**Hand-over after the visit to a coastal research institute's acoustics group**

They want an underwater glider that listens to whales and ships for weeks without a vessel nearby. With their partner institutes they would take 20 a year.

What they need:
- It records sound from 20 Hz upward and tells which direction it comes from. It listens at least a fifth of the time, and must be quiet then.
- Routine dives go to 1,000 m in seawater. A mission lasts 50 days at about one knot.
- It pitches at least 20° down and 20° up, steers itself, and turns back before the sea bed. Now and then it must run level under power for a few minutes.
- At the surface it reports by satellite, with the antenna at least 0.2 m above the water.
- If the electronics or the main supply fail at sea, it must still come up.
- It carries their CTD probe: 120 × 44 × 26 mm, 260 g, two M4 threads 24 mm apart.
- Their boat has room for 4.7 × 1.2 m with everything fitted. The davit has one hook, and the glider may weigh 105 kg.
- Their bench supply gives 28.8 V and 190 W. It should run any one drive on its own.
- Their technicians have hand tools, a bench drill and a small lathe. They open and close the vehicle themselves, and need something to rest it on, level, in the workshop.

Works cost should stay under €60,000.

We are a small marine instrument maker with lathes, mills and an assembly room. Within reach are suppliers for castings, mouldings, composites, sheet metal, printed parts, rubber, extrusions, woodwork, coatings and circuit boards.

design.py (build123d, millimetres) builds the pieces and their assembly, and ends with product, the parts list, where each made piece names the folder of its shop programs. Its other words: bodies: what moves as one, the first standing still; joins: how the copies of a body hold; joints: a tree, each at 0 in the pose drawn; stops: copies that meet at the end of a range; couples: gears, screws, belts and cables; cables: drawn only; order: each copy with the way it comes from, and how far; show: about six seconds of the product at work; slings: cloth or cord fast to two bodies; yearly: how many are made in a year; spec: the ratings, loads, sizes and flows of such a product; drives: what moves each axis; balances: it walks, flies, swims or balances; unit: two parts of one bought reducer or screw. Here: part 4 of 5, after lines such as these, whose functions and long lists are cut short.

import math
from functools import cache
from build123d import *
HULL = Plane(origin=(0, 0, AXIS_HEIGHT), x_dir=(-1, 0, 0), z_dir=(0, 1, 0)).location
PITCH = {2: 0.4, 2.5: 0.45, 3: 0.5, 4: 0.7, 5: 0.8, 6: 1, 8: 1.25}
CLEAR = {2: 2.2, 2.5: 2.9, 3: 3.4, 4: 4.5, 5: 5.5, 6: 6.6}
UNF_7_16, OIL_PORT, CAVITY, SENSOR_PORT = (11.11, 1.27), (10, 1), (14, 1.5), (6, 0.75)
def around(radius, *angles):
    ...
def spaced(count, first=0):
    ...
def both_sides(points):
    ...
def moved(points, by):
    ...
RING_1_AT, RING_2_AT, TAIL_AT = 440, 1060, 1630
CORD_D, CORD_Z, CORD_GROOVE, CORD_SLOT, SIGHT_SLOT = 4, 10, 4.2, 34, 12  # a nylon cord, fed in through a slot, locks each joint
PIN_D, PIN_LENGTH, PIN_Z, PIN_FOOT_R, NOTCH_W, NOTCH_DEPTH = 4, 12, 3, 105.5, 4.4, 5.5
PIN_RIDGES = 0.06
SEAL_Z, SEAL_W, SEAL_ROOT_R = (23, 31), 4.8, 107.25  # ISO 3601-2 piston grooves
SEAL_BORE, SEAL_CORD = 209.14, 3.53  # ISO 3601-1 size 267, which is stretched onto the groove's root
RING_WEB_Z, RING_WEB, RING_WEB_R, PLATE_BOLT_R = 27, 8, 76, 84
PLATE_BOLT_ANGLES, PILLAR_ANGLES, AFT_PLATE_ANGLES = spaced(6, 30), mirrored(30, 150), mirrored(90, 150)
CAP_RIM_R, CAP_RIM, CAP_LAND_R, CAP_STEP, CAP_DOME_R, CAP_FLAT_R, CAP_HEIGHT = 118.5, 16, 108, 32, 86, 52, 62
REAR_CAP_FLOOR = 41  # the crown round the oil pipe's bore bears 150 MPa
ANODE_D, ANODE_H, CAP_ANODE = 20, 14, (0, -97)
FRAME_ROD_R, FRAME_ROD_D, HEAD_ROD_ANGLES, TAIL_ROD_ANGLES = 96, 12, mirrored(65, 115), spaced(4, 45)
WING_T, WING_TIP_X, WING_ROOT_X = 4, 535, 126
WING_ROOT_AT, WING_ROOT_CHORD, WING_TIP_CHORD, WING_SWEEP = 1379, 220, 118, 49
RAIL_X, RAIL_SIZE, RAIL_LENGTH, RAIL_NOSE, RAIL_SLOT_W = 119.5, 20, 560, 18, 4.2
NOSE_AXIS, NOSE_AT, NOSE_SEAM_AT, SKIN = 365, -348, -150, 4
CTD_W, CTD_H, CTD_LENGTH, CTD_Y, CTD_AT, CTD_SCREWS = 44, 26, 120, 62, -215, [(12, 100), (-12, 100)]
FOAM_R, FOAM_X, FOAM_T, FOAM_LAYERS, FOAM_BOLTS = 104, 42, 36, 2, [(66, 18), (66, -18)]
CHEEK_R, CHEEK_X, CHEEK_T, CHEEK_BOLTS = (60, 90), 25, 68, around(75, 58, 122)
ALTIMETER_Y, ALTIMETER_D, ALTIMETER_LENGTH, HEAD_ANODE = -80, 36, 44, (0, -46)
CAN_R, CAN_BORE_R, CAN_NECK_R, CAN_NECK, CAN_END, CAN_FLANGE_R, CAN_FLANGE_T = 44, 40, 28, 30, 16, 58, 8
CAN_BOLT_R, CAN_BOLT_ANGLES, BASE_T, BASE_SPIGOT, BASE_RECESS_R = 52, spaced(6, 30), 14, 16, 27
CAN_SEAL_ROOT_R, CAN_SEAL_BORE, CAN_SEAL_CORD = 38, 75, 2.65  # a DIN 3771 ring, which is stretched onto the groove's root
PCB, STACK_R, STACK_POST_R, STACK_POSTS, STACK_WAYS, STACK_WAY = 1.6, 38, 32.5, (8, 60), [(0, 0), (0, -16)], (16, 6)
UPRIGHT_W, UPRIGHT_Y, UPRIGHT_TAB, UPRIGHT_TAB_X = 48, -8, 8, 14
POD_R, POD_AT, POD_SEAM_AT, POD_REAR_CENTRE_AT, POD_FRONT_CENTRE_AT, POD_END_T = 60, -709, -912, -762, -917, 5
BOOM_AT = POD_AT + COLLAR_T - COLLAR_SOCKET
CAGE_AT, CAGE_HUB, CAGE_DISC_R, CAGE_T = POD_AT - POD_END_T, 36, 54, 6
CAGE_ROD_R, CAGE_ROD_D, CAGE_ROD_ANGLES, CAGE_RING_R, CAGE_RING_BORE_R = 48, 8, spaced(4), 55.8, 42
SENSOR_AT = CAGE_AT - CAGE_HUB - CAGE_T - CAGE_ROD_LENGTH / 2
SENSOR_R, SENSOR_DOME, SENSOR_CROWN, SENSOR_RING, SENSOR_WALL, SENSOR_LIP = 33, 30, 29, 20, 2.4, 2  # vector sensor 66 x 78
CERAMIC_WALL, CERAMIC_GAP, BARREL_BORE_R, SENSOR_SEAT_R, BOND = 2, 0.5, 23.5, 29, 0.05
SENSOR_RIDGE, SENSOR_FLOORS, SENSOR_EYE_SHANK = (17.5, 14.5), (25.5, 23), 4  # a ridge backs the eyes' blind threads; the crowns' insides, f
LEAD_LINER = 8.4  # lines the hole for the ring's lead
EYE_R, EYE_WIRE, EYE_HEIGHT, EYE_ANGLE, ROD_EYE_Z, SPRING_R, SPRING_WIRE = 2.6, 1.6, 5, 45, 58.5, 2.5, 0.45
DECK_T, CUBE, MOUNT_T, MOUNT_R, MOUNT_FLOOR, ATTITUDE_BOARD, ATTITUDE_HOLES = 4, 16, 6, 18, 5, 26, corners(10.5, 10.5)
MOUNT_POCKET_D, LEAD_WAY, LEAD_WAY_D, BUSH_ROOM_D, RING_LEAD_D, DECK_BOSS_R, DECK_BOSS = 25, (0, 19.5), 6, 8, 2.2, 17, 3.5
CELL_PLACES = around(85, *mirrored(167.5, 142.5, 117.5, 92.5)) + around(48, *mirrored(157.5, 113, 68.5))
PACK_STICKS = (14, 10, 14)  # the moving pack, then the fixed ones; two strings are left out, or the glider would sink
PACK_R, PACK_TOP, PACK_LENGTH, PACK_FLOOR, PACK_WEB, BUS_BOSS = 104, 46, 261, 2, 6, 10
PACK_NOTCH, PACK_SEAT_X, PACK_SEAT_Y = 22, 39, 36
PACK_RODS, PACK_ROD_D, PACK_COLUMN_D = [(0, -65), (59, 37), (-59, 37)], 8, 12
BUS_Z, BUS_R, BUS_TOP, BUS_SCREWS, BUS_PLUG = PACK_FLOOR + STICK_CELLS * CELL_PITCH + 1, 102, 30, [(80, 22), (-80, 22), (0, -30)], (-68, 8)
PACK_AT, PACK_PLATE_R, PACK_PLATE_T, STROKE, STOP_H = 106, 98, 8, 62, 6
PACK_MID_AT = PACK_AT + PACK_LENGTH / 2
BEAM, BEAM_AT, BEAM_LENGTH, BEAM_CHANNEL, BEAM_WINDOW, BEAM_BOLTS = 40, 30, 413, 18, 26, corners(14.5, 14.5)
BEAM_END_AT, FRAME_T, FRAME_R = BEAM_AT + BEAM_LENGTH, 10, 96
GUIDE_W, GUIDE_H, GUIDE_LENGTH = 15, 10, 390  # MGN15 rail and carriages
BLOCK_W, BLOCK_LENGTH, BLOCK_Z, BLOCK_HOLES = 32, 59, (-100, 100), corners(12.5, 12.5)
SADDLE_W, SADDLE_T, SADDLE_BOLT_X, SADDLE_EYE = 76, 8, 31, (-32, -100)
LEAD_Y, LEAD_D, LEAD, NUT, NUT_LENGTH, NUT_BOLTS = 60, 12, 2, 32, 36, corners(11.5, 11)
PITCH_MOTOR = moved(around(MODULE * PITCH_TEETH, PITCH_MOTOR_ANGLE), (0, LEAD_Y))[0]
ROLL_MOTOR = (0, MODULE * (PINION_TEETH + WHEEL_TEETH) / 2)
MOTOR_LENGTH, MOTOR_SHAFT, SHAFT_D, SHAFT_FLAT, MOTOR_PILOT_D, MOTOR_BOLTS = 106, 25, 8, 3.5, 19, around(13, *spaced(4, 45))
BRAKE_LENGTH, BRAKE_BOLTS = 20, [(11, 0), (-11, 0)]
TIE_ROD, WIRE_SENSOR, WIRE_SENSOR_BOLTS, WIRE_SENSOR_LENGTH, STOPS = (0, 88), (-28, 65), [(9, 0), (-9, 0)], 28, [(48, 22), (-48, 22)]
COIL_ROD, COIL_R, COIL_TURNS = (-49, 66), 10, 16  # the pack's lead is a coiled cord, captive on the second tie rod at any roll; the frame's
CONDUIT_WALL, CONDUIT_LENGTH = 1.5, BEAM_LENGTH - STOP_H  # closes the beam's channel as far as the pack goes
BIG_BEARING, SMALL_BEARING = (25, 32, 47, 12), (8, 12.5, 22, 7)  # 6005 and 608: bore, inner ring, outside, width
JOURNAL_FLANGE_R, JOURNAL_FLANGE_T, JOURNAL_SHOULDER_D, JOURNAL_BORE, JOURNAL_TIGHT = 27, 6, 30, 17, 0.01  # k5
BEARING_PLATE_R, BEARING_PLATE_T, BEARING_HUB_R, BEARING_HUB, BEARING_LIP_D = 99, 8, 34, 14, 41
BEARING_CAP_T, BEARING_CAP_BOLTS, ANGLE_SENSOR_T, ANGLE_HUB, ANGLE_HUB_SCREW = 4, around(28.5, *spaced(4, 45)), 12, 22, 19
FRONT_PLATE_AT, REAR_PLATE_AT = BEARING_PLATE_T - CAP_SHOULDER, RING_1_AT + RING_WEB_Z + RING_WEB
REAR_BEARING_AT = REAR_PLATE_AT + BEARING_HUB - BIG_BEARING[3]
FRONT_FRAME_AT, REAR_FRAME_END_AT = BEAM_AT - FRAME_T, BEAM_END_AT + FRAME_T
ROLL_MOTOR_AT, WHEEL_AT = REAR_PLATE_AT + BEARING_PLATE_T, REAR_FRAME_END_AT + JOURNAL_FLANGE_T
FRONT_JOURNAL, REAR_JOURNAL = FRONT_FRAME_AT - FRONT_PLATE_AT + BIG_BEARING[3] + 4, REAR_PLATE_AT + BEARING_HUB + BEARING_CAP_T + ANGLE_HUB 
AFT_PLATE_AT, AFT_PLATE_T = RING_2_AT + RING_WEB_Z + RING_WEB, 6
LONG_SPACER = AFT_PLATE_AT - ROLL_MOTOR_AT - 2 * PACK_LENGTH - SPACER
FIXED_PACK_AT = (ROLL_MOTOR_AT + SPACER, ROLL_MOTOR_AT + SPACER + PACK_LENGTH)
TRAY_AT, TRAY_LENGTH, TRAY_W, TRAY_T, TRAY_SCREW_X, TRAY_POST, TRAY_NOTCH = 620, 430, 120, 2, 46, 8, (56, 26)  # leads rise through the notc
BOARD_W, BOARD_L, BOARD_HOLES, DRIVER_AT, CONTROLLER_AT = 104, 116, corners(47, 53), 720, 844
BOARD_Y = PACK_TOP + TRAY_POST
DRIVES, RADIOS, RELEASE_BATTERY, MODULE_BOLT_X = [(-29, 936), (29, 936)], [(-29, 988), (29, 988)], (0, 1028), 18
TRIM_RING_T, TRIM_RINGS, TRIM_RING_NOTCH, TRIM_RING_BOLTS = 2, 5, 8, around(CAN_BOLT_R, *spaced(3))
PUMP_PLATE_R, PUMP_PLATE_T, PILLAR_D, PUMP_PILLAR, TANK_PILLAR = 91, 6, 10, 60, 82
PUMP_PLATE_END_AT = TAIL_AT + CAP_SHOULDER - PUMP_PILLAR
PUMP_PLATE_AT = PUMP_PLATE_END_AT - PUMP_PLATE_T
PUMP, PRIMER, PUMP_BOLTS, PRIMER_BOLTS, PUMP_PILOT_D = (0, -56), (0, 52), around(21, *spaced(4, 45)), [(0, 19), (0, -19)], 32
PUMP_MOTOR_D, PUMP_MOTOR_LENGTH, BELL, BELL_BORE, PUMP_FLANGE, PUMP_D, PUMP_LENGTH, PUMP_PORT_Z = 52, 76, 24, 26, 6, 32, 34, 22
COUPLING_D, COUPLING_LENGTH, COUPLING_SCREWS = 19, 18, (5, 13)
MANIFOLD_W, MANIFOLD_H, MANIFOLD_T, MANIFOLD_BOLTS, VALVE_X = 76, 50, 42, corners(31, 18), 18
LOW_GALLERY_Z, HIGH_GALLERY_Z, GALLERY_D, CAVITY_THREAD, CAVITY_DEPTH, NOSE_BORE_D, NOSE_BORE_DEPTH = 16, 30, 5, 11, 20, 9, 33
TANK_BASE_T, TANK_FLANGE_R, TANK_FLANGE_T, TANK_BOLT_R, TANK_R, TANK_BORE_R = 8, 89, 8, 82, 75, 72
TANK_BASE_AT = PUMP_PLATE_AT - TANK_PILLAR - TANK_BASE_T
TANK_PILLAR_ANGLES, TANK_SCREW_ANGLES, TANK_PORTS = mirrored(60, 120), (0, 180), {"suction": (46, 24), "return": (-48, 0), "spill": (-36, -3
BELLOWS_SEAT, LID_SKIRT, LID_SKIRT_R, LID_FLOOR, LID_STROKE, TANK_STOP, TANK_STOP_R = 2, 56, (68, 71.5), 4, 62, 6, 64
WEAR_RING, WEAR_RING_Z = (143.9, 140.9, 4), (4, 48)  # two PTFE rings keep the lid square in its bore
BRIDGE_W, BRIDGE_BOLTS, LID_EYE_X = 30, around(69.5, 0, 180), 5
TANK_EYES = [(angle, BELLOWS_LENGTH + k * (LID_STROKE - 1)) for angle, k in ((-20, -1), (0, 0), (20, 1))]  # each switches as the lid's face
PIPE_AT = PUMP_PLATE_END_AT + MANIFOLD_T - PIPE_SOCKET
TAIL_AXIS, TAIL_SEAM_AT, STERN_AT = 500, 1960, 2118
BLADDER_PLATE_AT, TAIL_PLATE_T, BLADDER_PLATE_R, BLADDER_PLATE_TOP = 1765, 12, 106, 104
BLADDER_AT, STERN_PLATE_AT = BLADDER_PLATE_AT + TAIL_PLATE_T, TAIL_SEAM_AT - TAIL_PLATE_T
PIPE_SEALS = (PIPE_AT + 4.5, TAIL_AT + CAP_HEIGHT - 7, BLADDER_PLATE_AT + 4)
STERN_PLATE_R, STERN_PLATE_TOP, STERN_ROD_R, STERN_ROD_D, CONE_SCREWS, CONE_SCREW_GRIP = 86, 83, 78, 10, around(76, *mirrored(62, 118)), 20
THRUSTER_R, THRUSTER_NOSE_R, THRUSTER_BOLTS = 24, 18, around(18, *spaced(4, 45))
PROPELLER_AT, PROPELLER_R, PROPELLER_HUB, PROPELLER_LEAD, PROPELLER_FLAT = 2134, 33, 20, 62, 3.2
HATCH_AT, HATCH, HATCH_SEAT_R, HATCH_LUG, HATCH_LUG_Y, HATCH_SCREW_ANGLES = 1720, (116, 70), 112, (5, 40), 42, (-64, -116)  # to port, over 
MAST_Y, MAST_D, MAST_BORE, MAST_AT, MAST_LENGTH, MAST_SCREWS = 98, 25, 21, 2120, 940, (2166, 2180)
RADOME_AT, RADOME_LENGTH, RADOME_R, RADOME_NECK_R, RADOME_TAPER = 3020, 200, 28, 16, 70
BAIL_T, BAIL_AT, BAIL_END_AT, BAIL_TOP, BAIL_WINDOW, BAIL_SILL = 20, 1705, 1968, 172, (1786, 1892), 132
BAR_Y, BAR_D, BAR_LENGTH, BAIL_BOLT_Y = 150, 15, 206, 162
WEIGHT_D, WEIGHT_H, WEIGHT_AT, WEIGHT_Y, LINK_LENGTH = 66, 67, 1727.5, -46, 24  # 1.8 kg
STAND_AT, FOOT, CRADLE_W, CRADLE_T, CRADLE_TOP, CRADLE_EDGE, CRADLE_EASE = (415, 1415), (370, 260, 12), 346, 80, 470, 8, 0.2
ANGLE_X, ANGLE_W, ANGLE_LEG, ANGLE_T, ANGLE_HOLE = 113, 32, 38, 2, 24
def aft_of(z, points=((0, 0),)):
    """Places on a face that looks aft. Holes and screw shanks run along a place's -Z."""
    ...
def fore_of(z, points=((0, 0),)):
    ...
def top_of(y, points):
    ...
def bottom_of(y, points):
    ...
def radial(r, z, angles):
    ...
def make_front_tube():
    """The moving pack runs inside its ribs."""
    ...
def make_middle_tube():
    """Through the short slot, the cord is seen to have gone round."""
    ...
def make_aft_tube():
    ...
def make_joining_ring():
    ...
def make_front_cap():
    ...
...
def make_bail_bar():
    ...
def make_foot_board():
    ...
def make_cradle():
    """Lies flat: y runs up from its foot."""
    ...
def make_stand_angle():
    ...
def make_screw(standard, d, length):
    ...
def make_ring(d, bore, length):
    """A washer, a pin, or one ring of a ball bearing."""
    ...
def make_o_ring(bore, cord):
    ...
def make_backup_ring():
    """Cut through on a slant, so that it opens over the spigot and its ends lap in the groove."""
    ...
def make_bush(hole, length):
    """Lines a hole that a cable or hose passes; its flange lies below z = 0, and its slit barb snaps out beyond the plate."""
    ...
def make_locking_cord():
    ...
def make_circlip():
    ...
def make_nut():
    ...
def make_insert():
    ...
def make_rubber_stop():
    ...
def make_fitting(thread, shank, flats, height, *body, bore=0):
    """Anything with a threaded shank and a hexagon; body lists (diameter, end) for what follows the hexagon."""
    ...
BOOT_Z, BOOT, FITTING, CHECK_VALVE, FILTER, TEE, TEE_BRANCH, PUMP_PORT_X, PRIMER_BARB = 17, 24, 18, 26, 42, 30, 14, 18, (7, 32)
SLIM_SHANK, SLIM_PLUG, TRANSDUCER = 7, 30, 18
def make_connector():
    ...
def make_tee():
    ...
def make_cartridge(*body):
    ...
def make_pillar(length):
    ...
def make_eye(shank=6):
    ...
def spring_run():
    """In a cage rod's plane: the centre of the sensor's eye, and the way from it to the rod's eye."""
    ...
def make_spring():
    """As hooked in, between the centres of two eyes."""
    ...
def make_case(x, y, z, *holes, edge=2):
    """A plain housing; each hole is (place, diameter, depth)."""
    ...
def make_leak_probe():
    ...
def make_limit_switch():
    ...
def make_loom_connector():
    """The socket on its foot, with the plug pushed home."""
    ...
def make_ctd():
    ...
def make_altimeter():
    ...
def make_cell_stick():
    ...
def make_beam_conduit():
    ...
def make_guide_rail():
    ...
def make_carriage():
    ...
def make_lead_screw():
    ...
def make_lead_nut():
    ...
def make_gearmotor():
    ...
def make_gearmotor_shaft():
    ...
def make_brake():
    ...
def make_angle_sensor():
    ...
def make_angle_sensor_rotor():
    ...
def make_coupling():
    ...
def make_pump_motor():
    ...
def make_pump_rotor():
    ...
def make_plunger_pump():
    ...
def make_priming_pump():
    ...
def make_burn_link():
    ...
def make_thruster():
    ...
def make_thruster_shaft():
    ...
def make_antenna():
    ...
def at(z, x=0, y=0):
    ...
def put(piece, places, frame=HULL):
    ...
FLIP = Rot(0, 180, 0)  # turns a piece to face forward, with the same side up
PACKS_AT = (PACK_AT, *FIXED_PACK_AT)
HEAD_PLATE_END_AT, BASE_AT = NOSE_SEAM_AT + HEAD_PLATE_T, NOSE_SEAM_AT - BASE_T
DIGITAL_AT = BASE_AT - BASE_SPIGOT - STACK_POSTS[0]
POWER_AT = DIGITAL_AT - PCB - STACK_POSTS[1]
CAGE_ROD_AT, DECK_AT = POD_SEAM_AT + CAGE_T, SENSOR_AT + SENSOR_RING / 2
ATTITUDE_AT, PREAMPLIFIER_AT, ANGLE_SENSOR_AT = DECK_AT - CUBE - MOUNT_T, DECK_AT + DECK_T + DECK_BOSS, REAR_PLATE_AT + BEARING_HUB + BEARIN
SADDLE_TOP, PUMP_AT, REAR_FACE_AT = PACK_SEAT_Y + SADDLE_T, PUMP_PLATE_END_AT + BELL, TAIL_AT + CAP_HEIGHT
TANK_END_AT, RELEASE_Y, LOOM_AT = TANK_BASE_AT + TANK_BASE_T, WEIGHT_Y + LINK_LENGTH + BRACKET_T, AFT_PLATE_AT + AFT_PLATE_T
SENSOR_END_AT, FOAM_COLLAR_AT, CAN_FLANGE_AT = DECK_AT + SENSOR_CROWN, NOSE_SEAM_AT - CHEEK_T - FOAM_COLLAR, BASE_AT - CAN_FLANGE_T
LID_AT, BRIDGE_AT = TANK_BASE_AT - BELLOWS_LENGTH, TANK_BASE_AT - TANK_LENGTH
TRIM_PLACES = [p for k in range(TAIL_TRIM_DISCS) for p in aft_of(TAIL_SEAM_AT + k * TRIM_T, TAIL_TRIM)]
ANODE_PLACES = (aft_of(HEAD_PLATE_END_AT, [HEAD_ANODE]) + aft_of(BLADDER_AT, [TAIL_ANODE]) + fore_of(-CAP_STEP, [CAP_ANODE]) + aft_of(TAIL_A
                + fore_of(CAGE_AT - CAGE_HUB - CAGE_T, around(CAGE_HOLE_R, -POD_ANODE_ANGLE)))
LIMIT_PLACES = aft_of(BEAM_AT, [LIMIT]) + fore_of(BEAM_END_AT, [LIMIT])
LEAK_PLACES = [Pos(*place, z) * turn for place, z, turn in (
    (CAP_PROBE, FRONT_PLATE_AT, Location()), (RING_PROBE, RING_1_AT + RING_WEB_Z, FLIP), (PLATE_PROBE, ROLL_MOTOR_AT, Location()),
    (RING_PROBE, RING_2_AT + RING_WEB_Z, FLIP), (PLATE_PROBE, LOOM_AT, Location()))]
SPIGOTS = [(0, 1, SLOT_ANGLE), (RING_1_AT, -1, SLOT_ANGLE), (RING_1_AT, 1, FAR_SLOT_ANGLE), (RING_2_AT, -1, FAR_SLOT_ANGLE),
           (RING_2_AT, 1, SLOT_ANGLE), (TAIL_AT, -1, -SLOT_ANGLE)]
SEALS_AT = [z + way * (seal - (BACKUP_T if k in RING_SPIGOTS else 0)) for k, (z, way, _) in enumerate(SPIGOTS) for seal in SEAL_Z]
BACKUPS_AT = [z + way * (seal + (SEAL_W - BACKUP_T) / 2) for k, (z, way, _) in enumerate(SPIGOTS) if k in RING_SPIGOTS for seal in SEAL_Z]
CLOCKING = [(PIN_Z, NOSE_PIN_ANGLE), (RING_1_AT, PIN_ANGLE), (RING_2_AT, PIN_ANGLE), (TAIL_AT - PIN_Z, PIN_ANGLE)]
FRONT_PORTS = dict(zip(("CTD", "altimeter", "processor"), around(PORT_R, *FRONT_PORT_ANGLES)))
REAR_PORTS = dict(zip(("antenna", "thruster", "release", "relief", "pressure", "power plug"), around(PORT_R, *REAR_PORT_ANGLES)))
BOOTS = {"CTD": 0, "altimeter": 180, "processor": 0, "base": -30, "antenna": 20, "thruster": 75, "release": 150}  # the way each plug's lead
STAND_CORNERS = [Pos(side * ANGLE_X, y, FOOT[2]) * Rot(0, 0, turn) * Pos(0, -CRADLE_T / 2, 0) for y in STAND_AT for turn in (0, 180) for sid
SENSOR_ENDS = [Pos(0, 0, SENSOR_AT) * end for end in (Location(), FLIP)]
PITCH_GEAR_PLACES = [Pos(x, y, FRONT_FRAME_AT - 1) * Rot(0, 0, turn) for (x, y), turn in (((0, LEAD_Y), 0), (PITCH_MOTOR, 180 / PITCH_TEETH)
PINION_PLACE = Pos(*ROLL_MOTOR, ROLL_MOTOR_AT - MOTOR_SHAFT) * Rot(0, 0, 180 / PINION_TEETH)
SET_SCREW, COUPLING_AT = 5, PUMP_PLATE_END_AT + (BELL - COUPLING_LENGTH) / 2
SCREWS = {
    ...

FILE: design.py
    "Foot screw": ("TAPPING", 2.9, 9.5, [HULL.inverse() * p * aft_of(ANGLE_T, [(0, -ANGLE_HOLE)])[0] for p in STAND_CORNERS]),
    "Cradle screw": ("TAPPING", 2.9, 16, [HULL.inverse() * p * bottom_of(-ANGLE_T, [(0, ANGLE_HOLE)])[0] for p in STAND_CORNERS]),
}


def screws(name):
    return put(make_screw(*SCREWS[name][:3]), SCREWS[name][3])


def bearing(size, ring):
    return make_ring(size[1], size[0], size[3]) if ring == "inner" else make_ring(size[2], size[1] + 0.1, size[3])


if __name__ == "__main__":
    big_bearings = aft_of(FRONT_PLATE_AT - BIG_BEARING[3]) + aft_of(REAR_BEARING_AT)
    small_bearings = aft_of(BEAM_AT - SMALL_BEARING[3], [(0, LEAD_Y)]) + aft_of(BEAM_END_AT, [(0, LEAD_Y)])
    spring_start, spring_way = spring_run()
    spring_place = Plane(origin=spring_start, x_dir=(1, 0, 0), z_dir=spring_way).location
    rod_turns = [Rot(0, 0, -a) for a in CAGE_ROD_ANGLES]
    module_holes = [(p, 3, 6) for p in bottom_of(0, both_sides([(MODULE_BOLT_X, 0)]))]
    module = make_case((-25, 25), (0, 16), (-20, 20), *module_holes)
    check_valve, hose_fitting = make_fitting(OIL_PORT[0], 7, 17, 20, (6, CHECK_VALVE), bore=3), make_fitting(OIL_PORT[0], 7, 14, 6, (6, FITTING), bore=4)
    front_ports = {n: Pos(x, y, -CAP_HEIGHT) * Rot(0, 0, -BOOTS[n]) * FLIP for n, (x, y) in FRONT_PORTS.items()}
    rear_ports = {n: at(REAR_FACE_AT, x, y) * Rot(0, 0, -BOOTS.get(n, 0)) for n, (x, y) in REAR_PORTS.items()}
    slim_connector = make_fitting(OIL_PORT[0], SLIM_SHANK, 14, 6, (11, SLIM_PLUG))
    wire_sensor = make_case((-15, 15), (-15, 15), (0, WIRE_SENSOR_LENGTH), *[(p, 3, 7) for p in fore_of(0, WIRE_SENSOR_BOLTS)])
    assembly = Compound(children=[
        at(0) * make_front_tube(),  # Front tube-1
        at(RING_1_AT) * make_middle_tube(),  # Middle tube-1
        at(RING_2_AT) * make_aft_tube(),  # Aft tube-1
        at(0) * FLIP * make_front_cap(),  # Front cap-1
        at(TAIL_AT) * make_rear_cap(),  # Rear cap-1
        *put(make_joining_ring(), aft_of(RING_1_AT) + aft_of(RING_2_AT)),  # Joining ring
        *put(make_o_ring(2 * SEAL_ROOT_R, SEAL_CORD), [Pos(0, 0, z) for z in SEALS_AT]),  # Hull seal
        *put(make_backup_ring(), [Pos(0, 0, z) for z in BACKUPS_AT]),  # Backup ring
        *put(make_locking_cord(), [Pos(0, 0, z + way * CORD_Z) * Rot(0, 0, 4 - slot) for z, way, slot in SPIGOTS]),  # Locking cord
        *put(make_ring(PIN_D + PIN_RIDGES, 0, PIN_LENGTH), [radial(PIN_FOOT_R, z, [a])[0] for z, a in CLOCKING]),  # Clocking pin
        at(RING_2_AT, RAIL_X) * make_wing_rail(),  # Starboard wing rail-1
        at(RING_2_AT, -RAIL_X) * make_port_wing_rail(),  # Port wing rail-1
        *put(make_wing(), [Rot(0, 0, turn) * Pos(WING_ROOT_X, 0, WING_ROOT_AT) * Rot(90, 0, 0) for turn in (0, 180)]),  # Wing
        at(0) * make_nose_sleeve(),  # Nose sleeve-1
        at(0) * make_nose_cone(),  # Nose cone-1
        at(NOSE_SEAM_AT) * make_head_plate(),  # Head plate-1
        *put(make_head_rod(), aft_of(HEAD_PLATE_END_AT, around(FRAME_ROD_R, *HEAD_ROD_ANGLES))),  # Head rod
        *put(make_foam_block(), [Rot(0, 0, turn) * Pos(0, 0, k * FOAM_T) for k in range(FOAM_LAYERS) for turn in (0, 180)], at(HEAD_PLATE_END_AT)),  # Foam block
        *put(make_foam_cheek(), [Rot(0, 0, turn) for turn in (0, 180)], at(NOSE_SEAM_AT - CHEEK_T)),  # Foam cheek
        *put(make_ring(10, 5.3, 1), [p * Pos(0, 0, -1) for p in SCREWS["Foam screw"][3] + SCREWS["Cheek screw"][3]]),  # Foam washer
        at(HEAD_PLATE_END_AT, 0, CTD_Y) * make_ctd_bracket(),  # CTD bracket-1
        at(CTD_AT, 0, CTD_Y) * make_ctd(),  # CTD probe-1
        at(HEAD_PLATE_END_AT, 0, ALTIMETER_Y) * make_altimeter(),  # Altimeter-1
        *put(make_ring(ANODE_D, CLEAR[5], ANODE_H), ANODE_PLACES),  # Anode
        at(NOSE_AT) * make_processor_can(),  # Processor can-1
        at(FOAM_COLLAR_AT) * make_foam_collar(),  # Foam collar-1
        *put(make_trim_ring(), [Pos(0, 0, -k * TRIM_RING_T) for k in range(1, TRIM_RINGS + 1)], at(CAN_FLANGE_AT)),  # Trim ring
        at(BASE_AT) * make_processor_base(),  # Processor base-1
        at(BASE_AT - BASE_SPIGOT / 2) * make_o_ring(2 * CAN_SEAL_ROOT_R, CAN_SEAL_CORD),  # Can seal-1
        *put(make_pillar(STACK_POSTS[0]), fore_of(BASE_AT - BASE_SPIGOT, around(STACK_POST_R, *spaced(3)))),  # Short brass pillar
        *put(make_pillar(STACK_POSTS[1]), fore_of(DIGITAL_AT - PCB, around(STACK_POST_R, *spaced(3)))),  # Long brass pillar
        at(DIGITAL_AT) * FLIP * make_digital_board(),  # Digital board-1
        at(DIGITAL_AT - PCB, 0, UPRIGHT_Y - PCB) * Rot(-90, 0, 0) * make_analogue_board(),  # Analogue board-1
        at(POWER_AT) * FLIP * make_power_board(),  # Power board-1
        *put(make_connector(), [front_ports["CTD"], front_ports["altimeter"]]),  # Bulkhead connector
        *put(make_connector(), [front_ports["processor"], Pos(0, 0, NOSE_SEAM_AT) * Rot(0, 0, -BOOTS["base"])]),  # Processor connector
        rear_ports["antenna"] * make_connector(),  # Coaxial connector-1
        rear_ports["thruster"] * make_connector(),  # Thruster connector-1
        rear_ports["release"] * make_connector(),  # Release connector-1
        *put(slim_connector, fore_of(NOSE_AT + CAN_NECK) + aft_of(SENSOR_END_AT)),  # Lead connector
        at(BOOM_AT) * make_boom(),  # Boom-1
        *put(make_boom_flange(), aft_of(NOSE_AT) + fore_of(POD_AT)),  # Boom flange
        at(POD_REAR_CENTRE_AT) * make_pod_shell(),  # Pod shell-1
        at(POD_FRONT_CENTRE_AT) * FLIP * make_pod_dome(),  # Pod dome-1
        at(CAGE_AT) * FLIP * make_cage_base(),  # Cage base-1
        *put(make_cage_rod(), [turn * Pos(0, CAGE_ROD_R, CAGE_ROD_AT) for turn in rod_turns]),  # Cage rod
        at(POD_SEAM_AT) * make_cage_ring(),  # Cage ring-1
        at(SENSOR_AT + SENSOR_RING / 2) * make_aft_sensor_shell(),  # Aft sensor shell-1
        at(SENSOR_AT - SENSOR_RING / 2) * FLIP * make_fore_sensor_shell(),  # Fore sensor shell-1
        at(SENSOR_AT - SENSOR_RING / 2 + CERAMIC_GAP) * make_ring(2 * SENSOR_R, 2 * (SENSOR_R - CERAMIC_WALL), SENSOR_RING - 2 * CERAMIC_GAP),  # Hydrophone ring-1
        at(DECK_AT) * make_sensor_deck(),  # Sensor deck-1
        at(DECK_AT, *LEAD_WAY) * make_bush(LEAD_WAY_D, DECK_T),  # Lead bush-1
        *put(make_ring(RING_LEAD_D - 2 * BOND, 1.2, LEAD_LINER), radial(BARREL_BORE_R - 1, SENSOR_AT, [0])),  # Lead liner
        at(DECK_AT) * make_case((-10, 10), (-10, 10), (-CUBE, 0), (aft_of(0)[0], 5, 7), (fore_of(-CUBE)[0], 4, 6), edge=1),  # Accelerometer-1
        at(DECK_AT - CUBE) * FLIP * make_sensor_mount(),  # Sensor mount-1
        at(ATTITUDE_AT) * FLIP * make_attitude_board(),  # Attitude board-1
        at(PREAMPLIFIER_AT) * make_preamplifier_board(),  # Preamplifier board-1
        *put(make_eye(SENSOR_EYE_SHANK), [end * Pos(0, 0, SENSOR_RING / 2) * place for end in SENSOR_ENDS for place in eye_seats()]),  # Sensor eye
        *put(make_eye(), [end * turn * bottom_of(CAGE_ROD_R - CAGE_ROD_D / 2, [(0, ROD_EYE_Z)])[0] for end in SENSOR_ENDS for turn in rod_turns]),  # Cage eye
        *put(make_spring(), [end * turn * spring_place for end in SENSOR_ENDS for turn in rod_turns]),  # Suspension spring
        at(PACK_AT) * make_moving_cage(),  # Moving cage-1
        *put(make_cell_cage(), [Pos(0, 0, z) for z in FIXED_PACK_AT]),  # Cell cage
        *put(make_cell_stick(), [p for z, count in zip(PACKS_AT, PACK_STICKS) for p in aft_of(z + PACK_FLOOR, CELL_PLACES[:count])]),  # Cell stick
        *put(make_bus_board(), [Pos(0, 0, z + BUS_Z) for z in PACKS_AT]),  # Bus board

        *put(make_pack_plate(), [Pos(0, 0, PACK_AT) * FLIP, Pos(0, 0, PACK_AT + PACK_LENGTH)]),  # Pack plate
        *put(make_pack_rod(), aft_of(PACK_AT, PACK_RODS)),  # Pack rod
        *put(make_long_pack_rod(), aft_of(ROLL_MOTOR_AT, PACK_RODS)),  # Long pack rod
        *put(make_pack_spacer(), aft_of(ROLL_MOTOR_AT, PACK_RODS)),  # Pack spacer
        *put(make_long_pack_spacer(), aft_of(AFT_PLATE_AT - LONG_SPACER, PACK_RODS)),  # Long pack spacer
        at(AFT_PLATE_AT) * make_aft_pack_plate(),  # Aft pack plate-1
        *put(make_leak_probe(), LEAK_PLACES),  # Leak probe
        at(LOOM_AT) * make_loom_connector(),  # Loom connector-1
        *put(make_trim_weight(), TRIM_PLACES),  # Trim weight
        at(TRAY_AT, 0, PACK_TOP) * make_tray(),  # Tray-1
        *put(make_ring(4.2, 3, TRAY_POST), top_of(PACK_TOP, tray_posts())),  # Board standoff
        at(DRIVER_AT, 0, BOARD_Y) * Rot(-90, 0, 0) * make_driver_board(),  # Driver board-1
        at(CONTROLLER_AT, 0, BOARD_Y) * Rot(-90, 0, 0) * make_controller_board(),  # Controller board-1
        *put(module, [Pos(x, PACK_TOP + TRAY_T, z) for x, z in DRIVES]),  # Brushless drive
        at(RADIOS[0][1], RADIOS[0][0], PACK_TOP + TRAY_T) * module,  # Satellite modem-1
        at(RADIOS[1][1], RADIOS[1][0], PACK_TOP + TRAY_T) * module,  # GPS and radio unit-1
        at(RELEASE_BATTERY[1], RELEASE_BATTERY[0], PACK_TOP + TRAY_T) * make_case((-28, 28), (0, 16), (-16, 16), *module_holes),  # Release battery-1
        at(FRONT_PLATE_AT) * FLIP * make_front_bearing_plate(),  # Front bearing plate-1
        at(REAR_PLATE_AT) * make_rear_bearing_plate(),  # Rear bearing plate-1
        at(REAR_PLATE_AT + BEARING_HUB) * make_bearing_cap(),  # Bearing cap-1
        *put(bearing(BIG_BEARING, "outer"), big_bearings),  # Roll bearing outer ring
        *put(bearing(BIG_BEARING, "inner"), big_bearings),  # Roll bearing inner ring
        *put(make_circlip(), fore_of(FRONT_PLATE_AT - BIG_BEARING[3]) + aft_of(REAR_BEARING_AT + BIG_BEARING[3])),  # Circlip
        at(ANGLE_SENSOR_AT) * make_angle_sensor(),  # Angle sensor-1
        at(ANGLE_SENSOR_AT) * make_angle_sensor_rotor(),  # Angle sensor rotor-1
        at(ROLL_MOTOR_AT, *ROLL_MOTOR) * make_gearmotor(),  # Roll gearmotor-1
        HULL * PINION_PLACE * Pos(0, 0, MOTOR_SHAFT) * make_gearmotor_shaft(),  # Roll gearmotor shaft-1
        at(ROLL_MOTOR_AT + MOTOR_LENGTH, *ROLL_MOTOR) * make_brake(),  # Roll brake-1
        HULL * PINION_PLACE * make_roll_pinion(),  # Roll pinion-1
        at(WHEEL_AT) * make_roll_wheel(),  # Roll wheel-1
        at(BEAM_AT) * make_beam(),  # Beam-1
        at(FRONT_FRAME_AT) * make_front_frame_plate(),  # Front frame plate-1
        at(BEAM_END_AT) * make_rear_frame_plate(),  # Rear frame plate-1
        at(FRONT_FRAME_AT) * FLIP * make_front_journal(),  # Front journal-1
        at(REAR_FRAME_END_AT) * make_rear_journal(),  # Rear journal-1
        at(BEAM_AT) * FLIP * make_ring(JOURNAL_BORE - 0.1, JOURNAL_BORE - 2, FRAME_T + FRONT_JOURNAL),  # Front journal liner-1
        at(BEAM_END_AT) * make_ring(JOURNAL_BORE - 0.1, JOURNAL_BORE - 2, FRAME_T + REAR_JOURNAL),  # Rear journal liner-1
        at(BEAM_AT) * make_beam_conduit(),  # Beam conduit-1
        *put(make_tie_rod(), aft_of(BEAM_AT, [TIE_ROD, COIL_ROD])),  # Tie rod
        at(BEAM_AT, 0, BEAM / 2) * make_guide_rail(),  # Guide rail-1
        *put(make_carriage(), [Pos(0, BEAM / 2, PACK_MID_AT + z) for z in BLOCK_Z]),  # Carriage
        at(PACK_MID_AT, 0, PACK_SEAT_Y) * make_saddle(),  # Saddle-1
        at(BEAM_AT, 0, LEAD_Y) * make_lead_screw(),  # Lead screw-1
        at(PACK_MID_AT, 0, LEAD_Y) * make_lead_nut(),  # Lead nut-1
        *put(bearing(SMALL_BEARING, "outer"), small_bearings),  # Screw bearing outer ring
        *put(bearing(SMALL_BEARING, "inner"), small_bearings),  # Screw bearing inner ring
        at(BEAM_AT, *PITCH_MOTOR) * make_gearmotor(),  # Pitch gearmotor-1
        HULL * PITCH_GEAR_PLACES[1] * Pos(0, 0, FRAME_T + 1) * make_gearmotor_shaft(),  # Pitch gearmotor shaft-1
        *put(make_pitch_gear(), [p * FLIP for p in PITCH_GEAR_PLACES]),  # Pitch gear
        *put(wire_sensor, aft_of(BEAM_AT, [WIRE_SENSOR]) + aft_of(BRIDGE_AT)),  # Draw wire sensor
        *put(make_eye(), top_of(SADDLE_TOP, moved([SADDLE_EYE], (0, PACK_MID_AT))) + fore_of(LID_AT - LID_FLOOR, [(LID_EYE_X, 0)])),  # Draw wire eye
        *put(make_limit_switch(), LIMIT_PLACES),  # Limit switch
        *put(make_rubber_stop(), fore_of(BEAM_AT, STOPS) + aft_of(BEAM_END_AT, STOPS)),  # Rubber stop
        at(PUMP_PLATE_AT) * make_pump_plate(),  # Pump plate-1
        *put(make_bush(HOSE_WAY_D, PUMP_PLATE_T), aft_of(PUMP_PLATE_AT, HOSE_WAYS.values())),  # Hose bush
        *put(make_pump_pillar(), aft_of(PUMP_PLATE_END_AT, around(PLATE_BOLT_R, *PILLAR_ANGLES))),  # Pump pillar
        *put(make_tank_pillar(), aft_of(TANK_END_AT, around(TANK_BOLT_R, *TANK_PILLAR_ANGLES))),  # Tank pillar
        at(PUMP_PLATE_END_AT) * make_manifold(),  # Manifold-1
        at(PUMP_PLATE_END_AT, VALVE_X) * FLIP * make_cartridge((30, 48), (14, 54)),  # Solenoid valve-1
        at(PUMP_PLATE_END_AT, -VALVE_X) * FLIP * make_cartridge((18, 30), (8, 36)),  # Relief valve-1
        *put(check_valve, radial(MANIFOLD_W / 2, PUMP_PLATE_END_AT + HIGH_GALLERY_Z, [90]) + aft_of(TANK_END_AT, [TANK_PORTS["spill"]])),  # Check valve
        *put(hose_fitting, radial(MANIFOLD_W / 2, PUMP_PLATE_END_AT + LOW_GALLERY_Z, [-90]) + aft_of(TANK_END_AT, [TANK_PORTS["suction"], TANK_PORTS["return"]])),  # Hose fitting
        at(TANK_END_AT, *TANK_PORTS["bleed"]) * make_fitting(OIL_PORT[0], 8, 14, 6),  # Bleed plug-1
        at(PUMP_PLATE_END_AT, *PUMP) * make_bell_housing(),  # Bell housing-1
        at(PUMP_PLATE_AT, *PUMP) * make_pump_motor(),  # Pump motor-1
        at(PUMP_PLATE_AT, *PUMP) * make_pump_rotor(),  # Pump motor rotor-1
        at(COUPLING_AT, *PUMP) * make_coupling(),  # Coupling-1
        at(PUMP_AT, *PUMP) * make_plunger_pump(),  # Plunger pump-1
        at(PUMP_AT - BELL / 2 + 1, *PUMP) * make_ring(SHAFT_D, 0, BELL / 2 + 11),  # Plunger pump shaft-1
        at(PUMP_AT, *PUMP) * radial(PUMP_PORT_X, PUMP_PORT_Z, [90])[0] * make_fitting(OIL_PORT[0], 7, 17, 8, (19, FILTER - 6), (6, FILTER), bore=3),  # Oil filter-1
        at(PUMP_AT, *PUMP) * radial(PUMP_PORT_X, PUMP_PORT_Z, [-90])[0] * make_tee(),  # Inlet tee-1
        at(PUMP_PLATE_END_AT, *PRIMER) * make_priming_pump(),  # Priming pump-1
        at(TANK_BASE_AT) * make_tank_base(),  # Tank base-1
        at(TANK_BASE_AT) * FLIP * make_tank_shell(),  # Tank shell-1
        at(TANK_BASE_AT) * FLIP * make_bellows(),  # Bellows-1
        at(LID_AT) * FLIP * make_tank_lid(),  # Tank lid-1
        *put(make_ring(*WEAR_RING), [p for z in WEAR_RING_Z for p in fore_of(LID_AT - z)]),  # Wear ring
        at(BRIDGE_AT) * FLIP * make_tank_bridge(),  # Tank bridge-1
        *put(make_fitting(SENSOR_PORT[0], 2.5, 9, 3, (7, 8)), [radial(TANK_R, TANK_BASE_AT - z, [-a])[0] for a, z in TANK_EYES]),  # Tank sensor
        at(PIPE_AT) * make_oil_pipe(),  # Oil pipe-1
        *put(make_o_ring(13.5, 1.5), [Pos(0, 0, z) for z in PIPE_SEALS]),  # Pipe seal
        at(TAIL_AT) * vacuum_seat() * make_fitting(UNF_7_16[0], 12, 17, 6, (14, 20)),  # Vacuum valve-1
        rear_ports["relief"] * make_fitting(UNF_7_16[0], 12, 19, 7, (18, 18)),  # Hull relief valve-1
        rear_ports["power plug"] * make_fitting(UNF_7_16[0], 14, 19, 7, (17, 36)),  # Power plug-1
        at(TAIL_AT + REAR_CAP_FLOOR, *REAR_PORTS["pressure"]) * FLIP * make_fitting(UNF_7_16[0], 12, 17, 6, (16, TRANSDUCER)),  # Pressure sensor-1
        *put(make_tail_rod(), aft_of(TAIL_AT + CAP_STEP, around(FRAME_ROD_R, *TAIL_ROD_ANGLES))),  # Tail rod
        at(BLADDER_PLATE_AT) * make_bladder_plate(),  # Bladder plate-1
        at(BLADDER_AT) * make_bladder(),  # Bladder-1
        at(BLADDER_AT) * make_clamp_ring(),  # Clamp ring-1
        *put(make_stern_rod(), aft_of(BLADDER_AT, around(STERN_ROD_R, *TAIL_ROD_ANGLES))),  # Stern rod
        at(STERN_PLATE_AT) * make_stern_plate(),  # Stern plate-1
        at(BLADDER_PLATE_AT, 0, RELEASE_Y) * FLIP * make_release_bracket(),  # Release bracket-1
        at(WEIGHT_AT, 0, WEIGHT_Y) * Rot(-90, 0, 0) * make_burn_link(),  # Burn link-1
        at(WEIGHT_AT, 0, WEIGHT_Y) * Rot(-90, 0, 0) * make_drop_weight(),  # Drop weight-1
        at(BLADDER_PLATE_AT) * make_weight_chute(),  # Weight chute-1
        at(TAIL_SEAM_AT) * make_thruster(),  # Thruster-1
        at(PROPELLER_AT) * make_thruster_shaft(),  # Thruster shaft-1
        at(PROPELLER_AT) * make_propeller(),  # Propeller-1
        at(PROPELLER_AT + PROPELLER_HUB) * make_nut(),  # Propeller nut-1
        at(TAIL_AT) * make_tail_fairing(),  # Tail fairing-1
        at(TAIL_AT) * make_hatch(),  # Hatch-1
        *put(make_insert(), radial(HATCH_SEAT_R, HATCH_AT, HATCH_SCREW_ANGLES)),  # Hatch insert
        at(TAIL_AT) * make_tail_cone(),  # Tail cone-1
        at(TAIL_AT) * make_fin(),  # Fin-1
        at(BAIL_AT) * make_lifting_bail(),  # Lifting bail-1
        at(BAIL_END_AT, 0, BAR_Y) * make_bail_bar(),  # Bail bar-1
        at(MAST_AT, 0, MAST_Y) * make_mast(),  # Mast-1
        at(MAST_AT, 0, MAST_Y) * make_mast_plug(),  # Mast plug-1
        at(MAST_AT, 0, MAST_Y) * FLIP * slim_connector,  # Mast connector-1
        at(MAST_AT + MAST_LENGTH, 0, MAST_Y) * make_antenna(),  # Antenna-1
        at(RADOME_AT, 0, MAST_Y) * make_radome(),  # Radome-1
        *put(make_foot_board(), [Pos(0, y, 0) for y in STAND_AT], Location()),  # Foot board
        *put(make_cradle(), [Pos(0, y, FOOT[2]) * Rot(90, 0, 0) for y in STAND_AT], Location()),  # Cradle
        *put(make_stand_angle(), STAND_CORNERS, Location()),  # Stand angle
        *screws("Wing screw"),  # Wing screw
        *screws("Rail screw"),  # Rail screw
        *screws("Head stud"),  # Head stud
        *screws("Head plate screw"),  # Head plate screw
        *screws("Sleeve screw"),  # Sleeve screw
        *screws("Nose screw"),  # Nose screw
        *screws("Can screw"),  # Can screw
        *screws("Foam screw"),  # Foam screw
        *screws("Cheek screw"),  # Cheek screw
        *screws("CTD screw"),  # CTD screw
        *screws("CTD bracket screw"),  # CTD bracket screw
        *screws("Altimeter screw"),  # Altimeter screw
        *screws("Anode screw"),  # Anode screw
        *screws("Stack screw"),  # Stack screw
        *screws("Collar screw"),  # Collar screw
        *screws("Pod screw"),  # Pod screw
        *screws("Cage screw"),  # Cage screw
        *screws("Dome screw"),  # Dome screw
        *screws("Shell screw"),  # Shell screw
        *screws("Preamplifier screw"),  # Preamplifier screw
        *screws("Deck screw"),  # Deck screw
        *screws("Mount screw"),  # Mount screw
        *screws("Attitude board screw"),  # Attitude board screw
        *screws("Bus board screw"),  # Bus board screw
        *screws("Pack screw"),  # Pack screw
        *screws("Aft plate screw"),  # Aft plate screw
        *screws("Guide screw"),  # Guide screw
        *screws("Carriage screw"),  # Carriage screw
        *screws("Saddle screw"),  # Saddle screw
        *screws("Nut screw"),  # Nut screw
        *screws("Front journal screw"),  # Front journal screw
        *screws("Rear journal screw"),  # Rear journal screw
        *screws("Tie rod screw"),  # Tie rod screw
        *screws("Frame screw"),  # Frame screw
        *screws("Limit screw"),  # Limit screw
        *screws("Set screw"),  # Set screw
        *screws("Hub screw"),  # Hub screw
        *screws("Front plate screw"),  # Front plate screw
        *screws("Rear plate screw"),  # Rear plate screw
        *screws("Roll motor screw"),  # Roll motor screw
        *screws("Brake screw"),  # Brake screw
        *screws("Bearing cap screw"),  # Bearing cap screw
        *screws("Tray screw"),  # Tray screw
        *screws("Board screw"),  # Board screw
        *screws("Module screw"),  # Module screw
        *screws("Leak probe screw"),  # Leak probe screw
        *screws("Loom screw"),  # Loom screw
        *screws("Head trim screw"),  # Head trim screw
        *screws("Tail trim screw"),  # Tail trim screw
        *screws("Pillar stud"),  # Pillar stud
        *screws("Pump plate screw"),  # Pump plate screw
        *screws("Manifold screw"),  # Manifold screw
        *screws("Pump screw"),  # Pump screw
        *screws("Priming pump screw"),  # Priming pump screw
        *screws("Tank screw"),  # Tank screw
        *screws("Tank pillar screw"),  # Tank pillar screw
        *screws("Bridge screw"),  # Bridge screw
        *screws("Tail stud"),  # Tail stud
        *screws("Bladder plate screw"),  # Bladder plate screw
        *screws("Clamp screw"),  # Clamp screw
        *screws("Stern rod screw"),  # Stern rod screw
        *screws("Release bracket screw"),  # Release bracket screw
        *screws("Chute screw"),  # Chute screw
        *screws("Burn link screw"),  # Burn link screw
        *screws("Thruster screw"),  # Thruster screw
        *screws("Fairing screw"),  # Fairing screw
        *screws("Hatch screw"),  # Hatch screw
        *screws("Cone screw"),  # Cone screw
        *screws("Mast screw"),  # Mast screw
        *screws("Front bail screw"),  # Front bail screw
        *screws("Rear bail screw"),  # Rear bail screw
        *screws("Foot screw"),  # Foot screw
        *screws("Cradle screw"),  # Cradle screw
    ])


# ---------------------------------------------------------------- The product

def world(point):
    """From the hull's frame to the floor's."""
    return [round(v, 2) for v in (HULL * Pos(*point)).position]


def heading(vector):
    return [round(-vector[0], 4), round(vector[2], 4), round(vector[1], 4)]


AFT, FORE, UP, DOWN, STARBOARD, PORT = (heading(v) for v in ((0, 0, 1), (0, 0, -1), (0, 1, 0), (0, -1, 0), (1, 0, 0), (-1, 0, 0)))


def copies(name, first=1, last=None):
    """Copies first to last of a piece; all of them, for a screw."""
    last = last or (len(SCREWS[name][3]) if name in SCREWS and first == 1 else first)
    return [f"{name}-{k}" for k in range(first, last + 1)]


def one(*names):
    return [f"{name}-1" for name in names]


def made(name, material, finish, **more):
    return {name: {"folder": name.lower().replace(" ", "_"), "material": material, "finish": finish, **more}}


def thread(size, places, length, male=False):
    d, pitch = size if isinstance(size, tuple) else (size, PITCH[size])
    return [{"male": male, "d": d, "pitch": pitch, "from": list(p.position), "to": list((p * Pos(0, 0, -length)).position)} for p in places]


def shank(size, length):
    return thread(size, aft_of(0), length, True)


def bought(what, finish, grams, threads=(), material="stainless steel 316", **more):
    return {"bought": what, "finish": finish, "material": material, "grams": grams, **({"threads": list(threads)} if threads else {}), **more}


ALUMINIUM, HARD_ALUMINIUM, SHEET_ALUMINIUM, STAINLESS = "aluminium 6061-T6", "aluminium 7075-T6", "aluminium 5052-H32", "stainless steel 316"
ORANGE, YELLOW, BARE, BLACK = "#e8960c paint", "#d8cf14 paint", "aluminium", "black plastic"
GEARMOTOR_THREADS = thread(3, fore_of(0, MOTOR_BOLTS), 7) + thread(2.5, aft_of(MOTOR_LENGTH, BRAKE_BOLTS), 6)
MODULE_THREADS = thread(3, bottom_of(0, [(MODULE_BOLT_X, 0), (-MODULE_BOLT_X, 0)]), 6)
ROLL_UNIT, PITCH_UNIT = "DC motor 24 V 10 W with 32 mm gearhead 150:1 and encoder", "DC motor 24 V 20 W with 32 mm gearhead 79:1 and encoder"
GUIDE_UNIT, LEAD_UNIT, ANGLE_UNIT = f"linear guide MGN15H, {GUIDE_LENGTH} mm, two carriages", "lead screw Tr12x2 with machined ends and bronze block nut", "hollow-shaft angle sensor, 25 mm bore, 3.3 V"
PUMP_MOTOR_UNIT, PUMP_UNIT = "brushless motor 52 mm, 24 V 150 W, with encoder", "axial plunger pump for hydraulic oil, 0.1 mL a turn, 21 MPa"
THRUSTER_UNIT = "sealed brushless thruster motor with magnetic coupling, 24 V 120 W, 1500 m"
pieces = {}
for group in [
    *[made(n, ALUMINIUM, ORANGE) for n in ("Front tube", "Middle tube", "Aft tube", "Starboard wing rail", "Port wing rail", "Boom", "Boom flange")],
    *[made(n, ALUMINIUM, BARE) for n in (
        "Front cap", "Rear cap", "Joining ring", "Processor can", "Processor base",
        "Head plate", "Head rod", "Cage base", "Cage rod", "Cage ring", "Sensor deck", "Sensor mount", "Pack rod", "Long pack rod", "Aft pack plate",
        "Front bearing plate", "Rear bearing plate", "Bearing cap", "Beam", "Front frame plate", "Rear frame plate", "Tie rod", "Saddle", "Pump plate",
        "Pump pillar", "Tank pillar", "Manifold", "Bell housing", "Tank base", "Tank shell", "Tank lid", "Clamp ring",
        "Tail rod", "Stern rod", "Pack spacer", "Long pack spacer", "Bladder plate", "Stern plate")],
    *[made(n, HARD_ALUMINIUM, BARE) for n in ("Front journal", "Rear journal")],
    *[made(n, SHEET_ALUMINIUM, BARE) for n in ("CTD bracket", "Release bracket", "Tray", "Tank bridge")],
    *[made(n, ALUMINIUM, "black paint") for n in ("Fore sensor shell", "Aft sensor shell")],
    *[made(n, STAINLESS, "stainless steel") for n in ("Oil pipe", "Drop weight", "Bail bar", "Pack plate", "Trim weight", "Trim ring", "Mast plug")],
    *[made(n, "PA12", ORANGE) for n in ("Nose sleeve", "Nose cone", "Pod shell", "Pod dome")],
    *[made(n, "PA12", YELLOW) for n in ("Tail fairing", "Hatch", "Tail cone")],
    *[made(n, "FR4", "green plastic") for n in ("Digital board", "Analogue board", "Power board", "Attitude board", "Preamplifier board", "Bus board", "Driver board", "Controller board")],
    *[made(n, "rubber NBR", "black rubber") for n in ("Bellows", "Bladder")],
    made("Fin", "PA12", "#dcb80c paint"), made("Propeller", "PA12", BLACK), *[made(n, "PA12", "#eee8d0 plastic") for n in ("Cell cage", "Moving cage", "Weight chute")],
    made("Wing", "phenolic laminate", "#5d5a5c plastic"),
    made("Mast", "phenolic laminate", "#c8402c paint"),
    *[made(n, "foam", "#9a55b0 plastic") for n in ("Foam block", "Foam cheek", "Foam collar")],
    made("Radome", "PA12", "white paint"),
    made("Lifting bail", ALUMINIUM, "#8d8d90 paint"),
    made("Pitch gear", "brass C360", "brass"), made("Roll pinion", "steel C45", "steel"), made("Roll wheel", "brass C360", "brass"),
    made("Foot board", "plywood", "beech"), made("Cradle", "pine", "black paint"), made("Stand angle", "steel DC01", "#3a3a3c paint"),
]:
    pieces.update(group)
pieces.update({name: {"bought": f"{standard} {'' if standard == 'TAPPING' else 'M'}{d}x{length}", "finish": "stainless steel", "material": STAINLESS}
               for name, (standard, d, length, _) in SCREWS.items()})
pieces.update({
    "Hull seal": {"bought": f"ORING {SEAL_BORE}x{SEAL_CORD}", "material": "rubber NBR"}, "Can seal": {"bought": f"ORING {CAN_SEAL_BORE}x{CAN_SEAL_CORD}", "material": "rubber NBR"},
    "Backup ring": bought("scarf-cut PTFE back-up ring ISO 3601-4, 2.7 x 1.4, for a 220 bore", "white plastic", 5.5, material="PTFE", flexible=True),
    "Pipe seal": {"bought": "ORING 13.5x1.5", "material": "rubber NBR"}, "Clocking pin": bought("grooved pin ISO 8740, 4 x 12", "stainless steel", 1.2),
    "Foam washer": {"bought": "ISO7089 M5", "material": STAINLESS}, "Propeller nut": {"bought": "ISO7040 M6", "material": STAINLESS},
    "Board standoff": {"bought": "STANDOFF M3x8"}, "Hatch insert": {"bought": "INSERT M3x4"}, "Rubber stop": {"bought": f"FOOT 12x{STOP_H}"},
    "Roll bearing outer ring": {"bought": "BEARING 6005"}, "Roll bearing inner ring": {"bought": "BEARING 6005"},
    "Screw bearing outer ring": {"bought": "BEARING 608"}, "Screw bearing inner ring": {"bought": "BEARING 608"},
    "Locking cord": bought("nylon cord 4 mm", "white plastic", 10, material="PA6", flexible=True),
    "Lead liner": bought(f"nylon tube 2.1 x 1.2, {LEAD_LINER} long", BLACK, 0.1, material="PA6"),
    "Lead bush": bought(f"nylon snap bush for a {LEAD_WAY_D} mm hole", BLACK, 0.2, material="PA6"),
    "Hose bush": bought(f"nylon snap bush for a {HOSE_WAY_D} mm hole", BLACK, 0.4, material="PA6"),
    **{f"{n} journal liner": bought(f"nylon tube {JOURNAL_BORE} x 1, {FRAME_T + length:g} long", "white plastic", round(length / 14), material="PA6")
       for n, length in (("Front", FRONT_JOURNAL), ("Rear", REAR_JOURNAL))},
    "Beam conduit": bought(f"square PVC tube {BEAM_CHANNEL} x {CONDUIT_WALL}, {CONDUIT_LENGTH} long", "grey plastic", 53, material="PVC"),
    "Circlip": bought("circlip DIN 471, 25 x 1.2", "blackened steel", 2, material="spring steel", flexible=True),
    "CTD probe": bought("CTD probe, RS232, 12 V 0.3 W, 1500 m", "#c8322a plastic", 260, thread(4, bottom_of(0, CTD_SCREWS), 10), "acetal (POM)"),
    "Altimeter": bought("side-looking echo altimeter, RS232, 12 V 1 W, 1500 m", BLACK, 110, thread(4, fore_of(0, [(10, 0), (-10, 0)]), 10), "acetal (POM)"),
    "Anode": bought(f"zinc anode {ANODE_D} x {ANODE_H}", "zinc", 28, material="zinc"),
    **{f"{n} brass pillar": bought(f"hexagon pillar M3 x {h}, male and female", "brass", round(h / 6), shank(3, 6) + thread(3, aft_of(h), 6), "brass C360")
       for n, h in zip(("Short", "Long"), STACK_POSTS)},
    **{name: bought(f"subsea bulkhead connector 7/16-20 with face seal and right-angle plug, {poles}", "#b02820 plastic", 45, shank(UNF_7_16, 14)) for name, poles in (
        ("Bulkhead connector", "four poles"), ("Processor connector", "eight poles"), ("Thruster connector", "three poles, 10 A"), ("Release connector", "two poles"),
        ("Coaxial connector", "coaxial, 50 ohm, 3 GHz"))},
    **{name: bought(f"micro subsea bulkhead connector M10x1 with face seal and straight 11 mm plug, {poles}", "stainless steel", 22, shank(OIL_PORT, SLIM_SHANK))
       for name, poles in (("Lead connector", "twelve poles, screened"), ("Mast connector", "coaxial, 50 ohm, potted behind"))},
    "Power plug": bought("subsea bulkhead connector 7/16-20 with face seal and shorting plug, five poles, the main switch, 20 A", "#b02820 plastic", 45, shank(UNF_7_16, 14)),
    "Vacuum valve": bought("self-closing vacuum valve 7/16-20 with face seal and pressure cap, 20 MPa", "stainless steel", 30, shank(UNF_7_16, 12)),

    "Hull relief valve": bought("housing relief valve 7/16-20 with face seal, vents at 70 kPa from inside, holds 20 MPa from outside", "stainless steel", 35, shank(UNF_7_16, 12)),
    "Wear ring": bought("split PTFE piston guide ring, 4 x 1.5, for a 144 bore", "#6a5a48 plastic", 6, material="PTFE", flexible=True),
    "Pressure sensor": bought("pressure transducer 7/16-20 with face seal, 20 MPa, 3.3 V", "stainless steel", 40, shank(UNF_7_16, 12)),
    "Hydrophone ring": bought("piezoceramic ring 66 x 62 x 19, PZT-4 (Navy type I), poled radially, 55 MPa maintained, with screened lead, polyurethane coated", BLACK, 58, material="ceramic"),
    "Accelerometer": bought("three-axis piezoelectric accelerometer, 2.85 V/g", "brass", 45, thread(5, aft_of(0), 7) + thread(4, fore_of(-CUBE), 6)),
    "Sensor eye": bought(f"eye screw M3 x {SENSOR_EYE_SHANK}", "brass", 1, shank(3, SENSOR_EYE_SHANK), "brass C360"),  # bedded in epoxy, which keeps the sea from its thread
    **{n: bought("eye screw M3 x 6", "stainless steel", 1, shank(3, 6)) for n in ("Cage eye", "Draw wire eye")},
    "Suspension spring": bought(f"extension spring {SPRING_WIRE} x {2 * SPRING_R:g} of 316 spring wire, with loops, free length 18, fitted 24", "stainless steel", 1),
    "Cell stick": bought("sleeved stick of four ER34615M spiral lithium primary cells, 14.4 V 13 Ah, 1.8 A, with fuse and solder pins", "#3f9a45 plastic", 410, material="steel DC01"),
    "Release battery": bought("cased battery of two ER14505M lithium primary cells, 7.2 V 2 Ah, 1 A, with fuse, keyed lead and M3 inserts", "#3f9a45 plastic", 55, MODULE_THREADS, "ABS"),
    "Loom connector": bought("keyed and latched loom socket with its plug, 50 poles and one coaxial, 20 A on the power poles", "grey plastic", 90, material="PBT-GF30"),
    "Leak probe": bought("leak probe, two electrodes, with two keyed sockets in parallel", "blue plastic", 3, material="ABS"),
    "Brushless drive": bought("brushless motor drive, 10 to 50 V, 8 A, 15 A peak", BLACK, 60, MODULE_THREADS, ALUMINIUM),
    "Satellite modem": bought("Iridium short-burst modem, 5 V 1.5 W", BARE, 40, MODULE_THREADS, ALUMINIUM),
    "GPS and radio unit": bought("GPS receiver and radio modem with antenna switch, 5 V 1 W", BARE, 45, MODULE_THREADS, ALUMINIUM),
    "Angle sensor": bought(ANGLE_UNIT, "blue plastic", 35, material="PBT-GF30"), "Angle sensor rotor": bought(ANGLE_UNIT, BARE, 18, thread(3, radial(16, ANGLE_HUB_SCREW, [90]), 3.5), ALUMINIUM),
    "Roll gearmotor": bought(ROLL_UNIT, "blackened steel", 390, GEARMOTOR_THREADS, "steel C45"), "Roll gearmotor shaft": bought(ROLL_UNIT, "steel", 15, material="steel C45"),
    "Pitch gearmotor": bought(PITCH_UNIT, "blackened steel", 410, GEARMOTOR_THREADS, "steel C45"), "Pitch gearmotor shaft": bought(PITCH_UNIT, "steel", 15, material="steel C45"),
    "Roll brake": bought("power-off electromagnetic brake, 24 V 3 W, 0.1 N m", "zinc steel", 70, material="mild steel S235"),
    "Guide rail": bought(GUIDE_UNIT, "steel", 390, material="bearing steel 100Cr6"),
    "Carriage": bought(GUIDE_UNIT, "steel", 92, thread(3, top_of(PACK_SEAT_Y - BEAM / 2, BLOCK_HOLES), 5), "bearing steel 100Cr6"),
    "Lead screw": bought(LEAD_UNIT, "steel", 290, material="steel C45"), "Lead nut": bought(LEAD_UNIT, "bronze", 270, material="phosphor bronze"),
    "Draw wire sensor": bought("draw-wire sensor, 150 mm, 10 kOhm", BLACK, 45, thread(3, fore_of(0, WIRE_SENSOR_BOLTS), 7), "PBT-GF30"),
    "Limit switch": bought("flat all-metal inductive proximity switch, 5 V, 3 mm range", "#e0b020 plastic", 3, material="PBT-GF30"),
    "Solenoid valve": bought("cartridge seat valve M14x1.5 with its seals, normally closed, 24 V 8 W, 21 MPa", "blackened steel", 190, shank(CAVITY, CAVITY_THREAD - 1)),
    "Relief valve": bought("cartridge relief valve M14x1.5 with its seals, 16 MPa", "zinc steel", 70, shank(CAVITY, CAVITY_THREAD - 1)),
    "Check valve": bought("check valve M10x1 with face seal and compression end, opens at 0.2 MPa, 21 MPa", "stainless steel", 35, shank(OIL_PORT, 7)),
    "Bleed plug": bought("filling and bleed plug M10x1 with face seal", "stainless steel", 12, shank(OIL_PORT, 8)),
    "Hose fitting": bought("hose fitting M10x1 with face seal and union nut, for 6 mm hose", "brass", 12, shank(OIL_PORT, 7), "brass C360"),
    "Inlet tee": bought("hose tee M10x1 with face seal and union nuts, for 6 mm hose", "brass", 25, shank(OIL_PORT, 7), "brass C360"),
    "Oil filter": bought("inline pressure filter M10x1 with face seal and compression end, 15 micron, 21 MPa", "stainless steel", 60, shank(OIL_PORT, 7)),
    "Pump motor": bought(PUMP_MOTOR_UNIT, "blackened steel", 730, thread(4, aft_of(0, PUMP_BOLTS), 10), "steel C45"),
    "Pump motor rotor": bought(PUMP_MOTOR_UNIT, "steel", 80, material="steel C45"),
    "Coupling": bought("jaw coupling 19 x 18, 8 mm bores", BARE, 12, thread(3, bottom_of(-COUPLING_D / 2, [(0, z) for z in COUPLING_SCREWS]), 5.5), ALUMINIUM),
    "Plunger pump": bought(PUMP_UNIT, "steel", 250, thread(OIL_PORT, radial(PUMP_PORT_X, PUMP_PORT_Z, (90, -90)), 9), "steel C45"),
    "Plunger pump shaft": bought(PUMP_UNIT, "steel", 9, material="steel C45"),
    "Priming pump": bought("gear pump with motor, 24 V 8 W, 0.4 L/min", "zinc steel", 170, material="steel C45"),
    "Tank sensor": bought("reflective optical sensor M6x0.75, 5 V", BLACK, 4, shank(SENSOR_PORT, 2.5), "PBT-GF30"),
    "Burn link": bought("burn-wire release link with M5 metal ends, 6 to 12 V, 1 A", "white plastic", 8, shank(5, 9) + thread(5, aft_of(LINK_LENGTH), 12), "acetal (POM)"),
    "Thruster": bought(THRUSTER_UNIT, "black paint", 560, thread(4, fore_of(0, THRUSTER_BOLTS), 10), ALUMINIUM),
    "Thruster shaft": bought(THRUSTER_UNIT, "stainless steel", 70, thread(6, aft_of(PROPELLER_HUB + 8), 9, True)),
    "Antenna": bought("potted GPS, Iridium and radio antenna", "#d8d8c8 plastic", 60, material="ABS"),
})

STICKS = [copies("Cell stick", sum(PACK_STICKS[:k]) + 1, sum(PACK_STICKS[:k + 1])) for k in range(len(PACK_STICKS))]
CAGES = one("Moving cage") + copies("Cell cage", 1, 2)
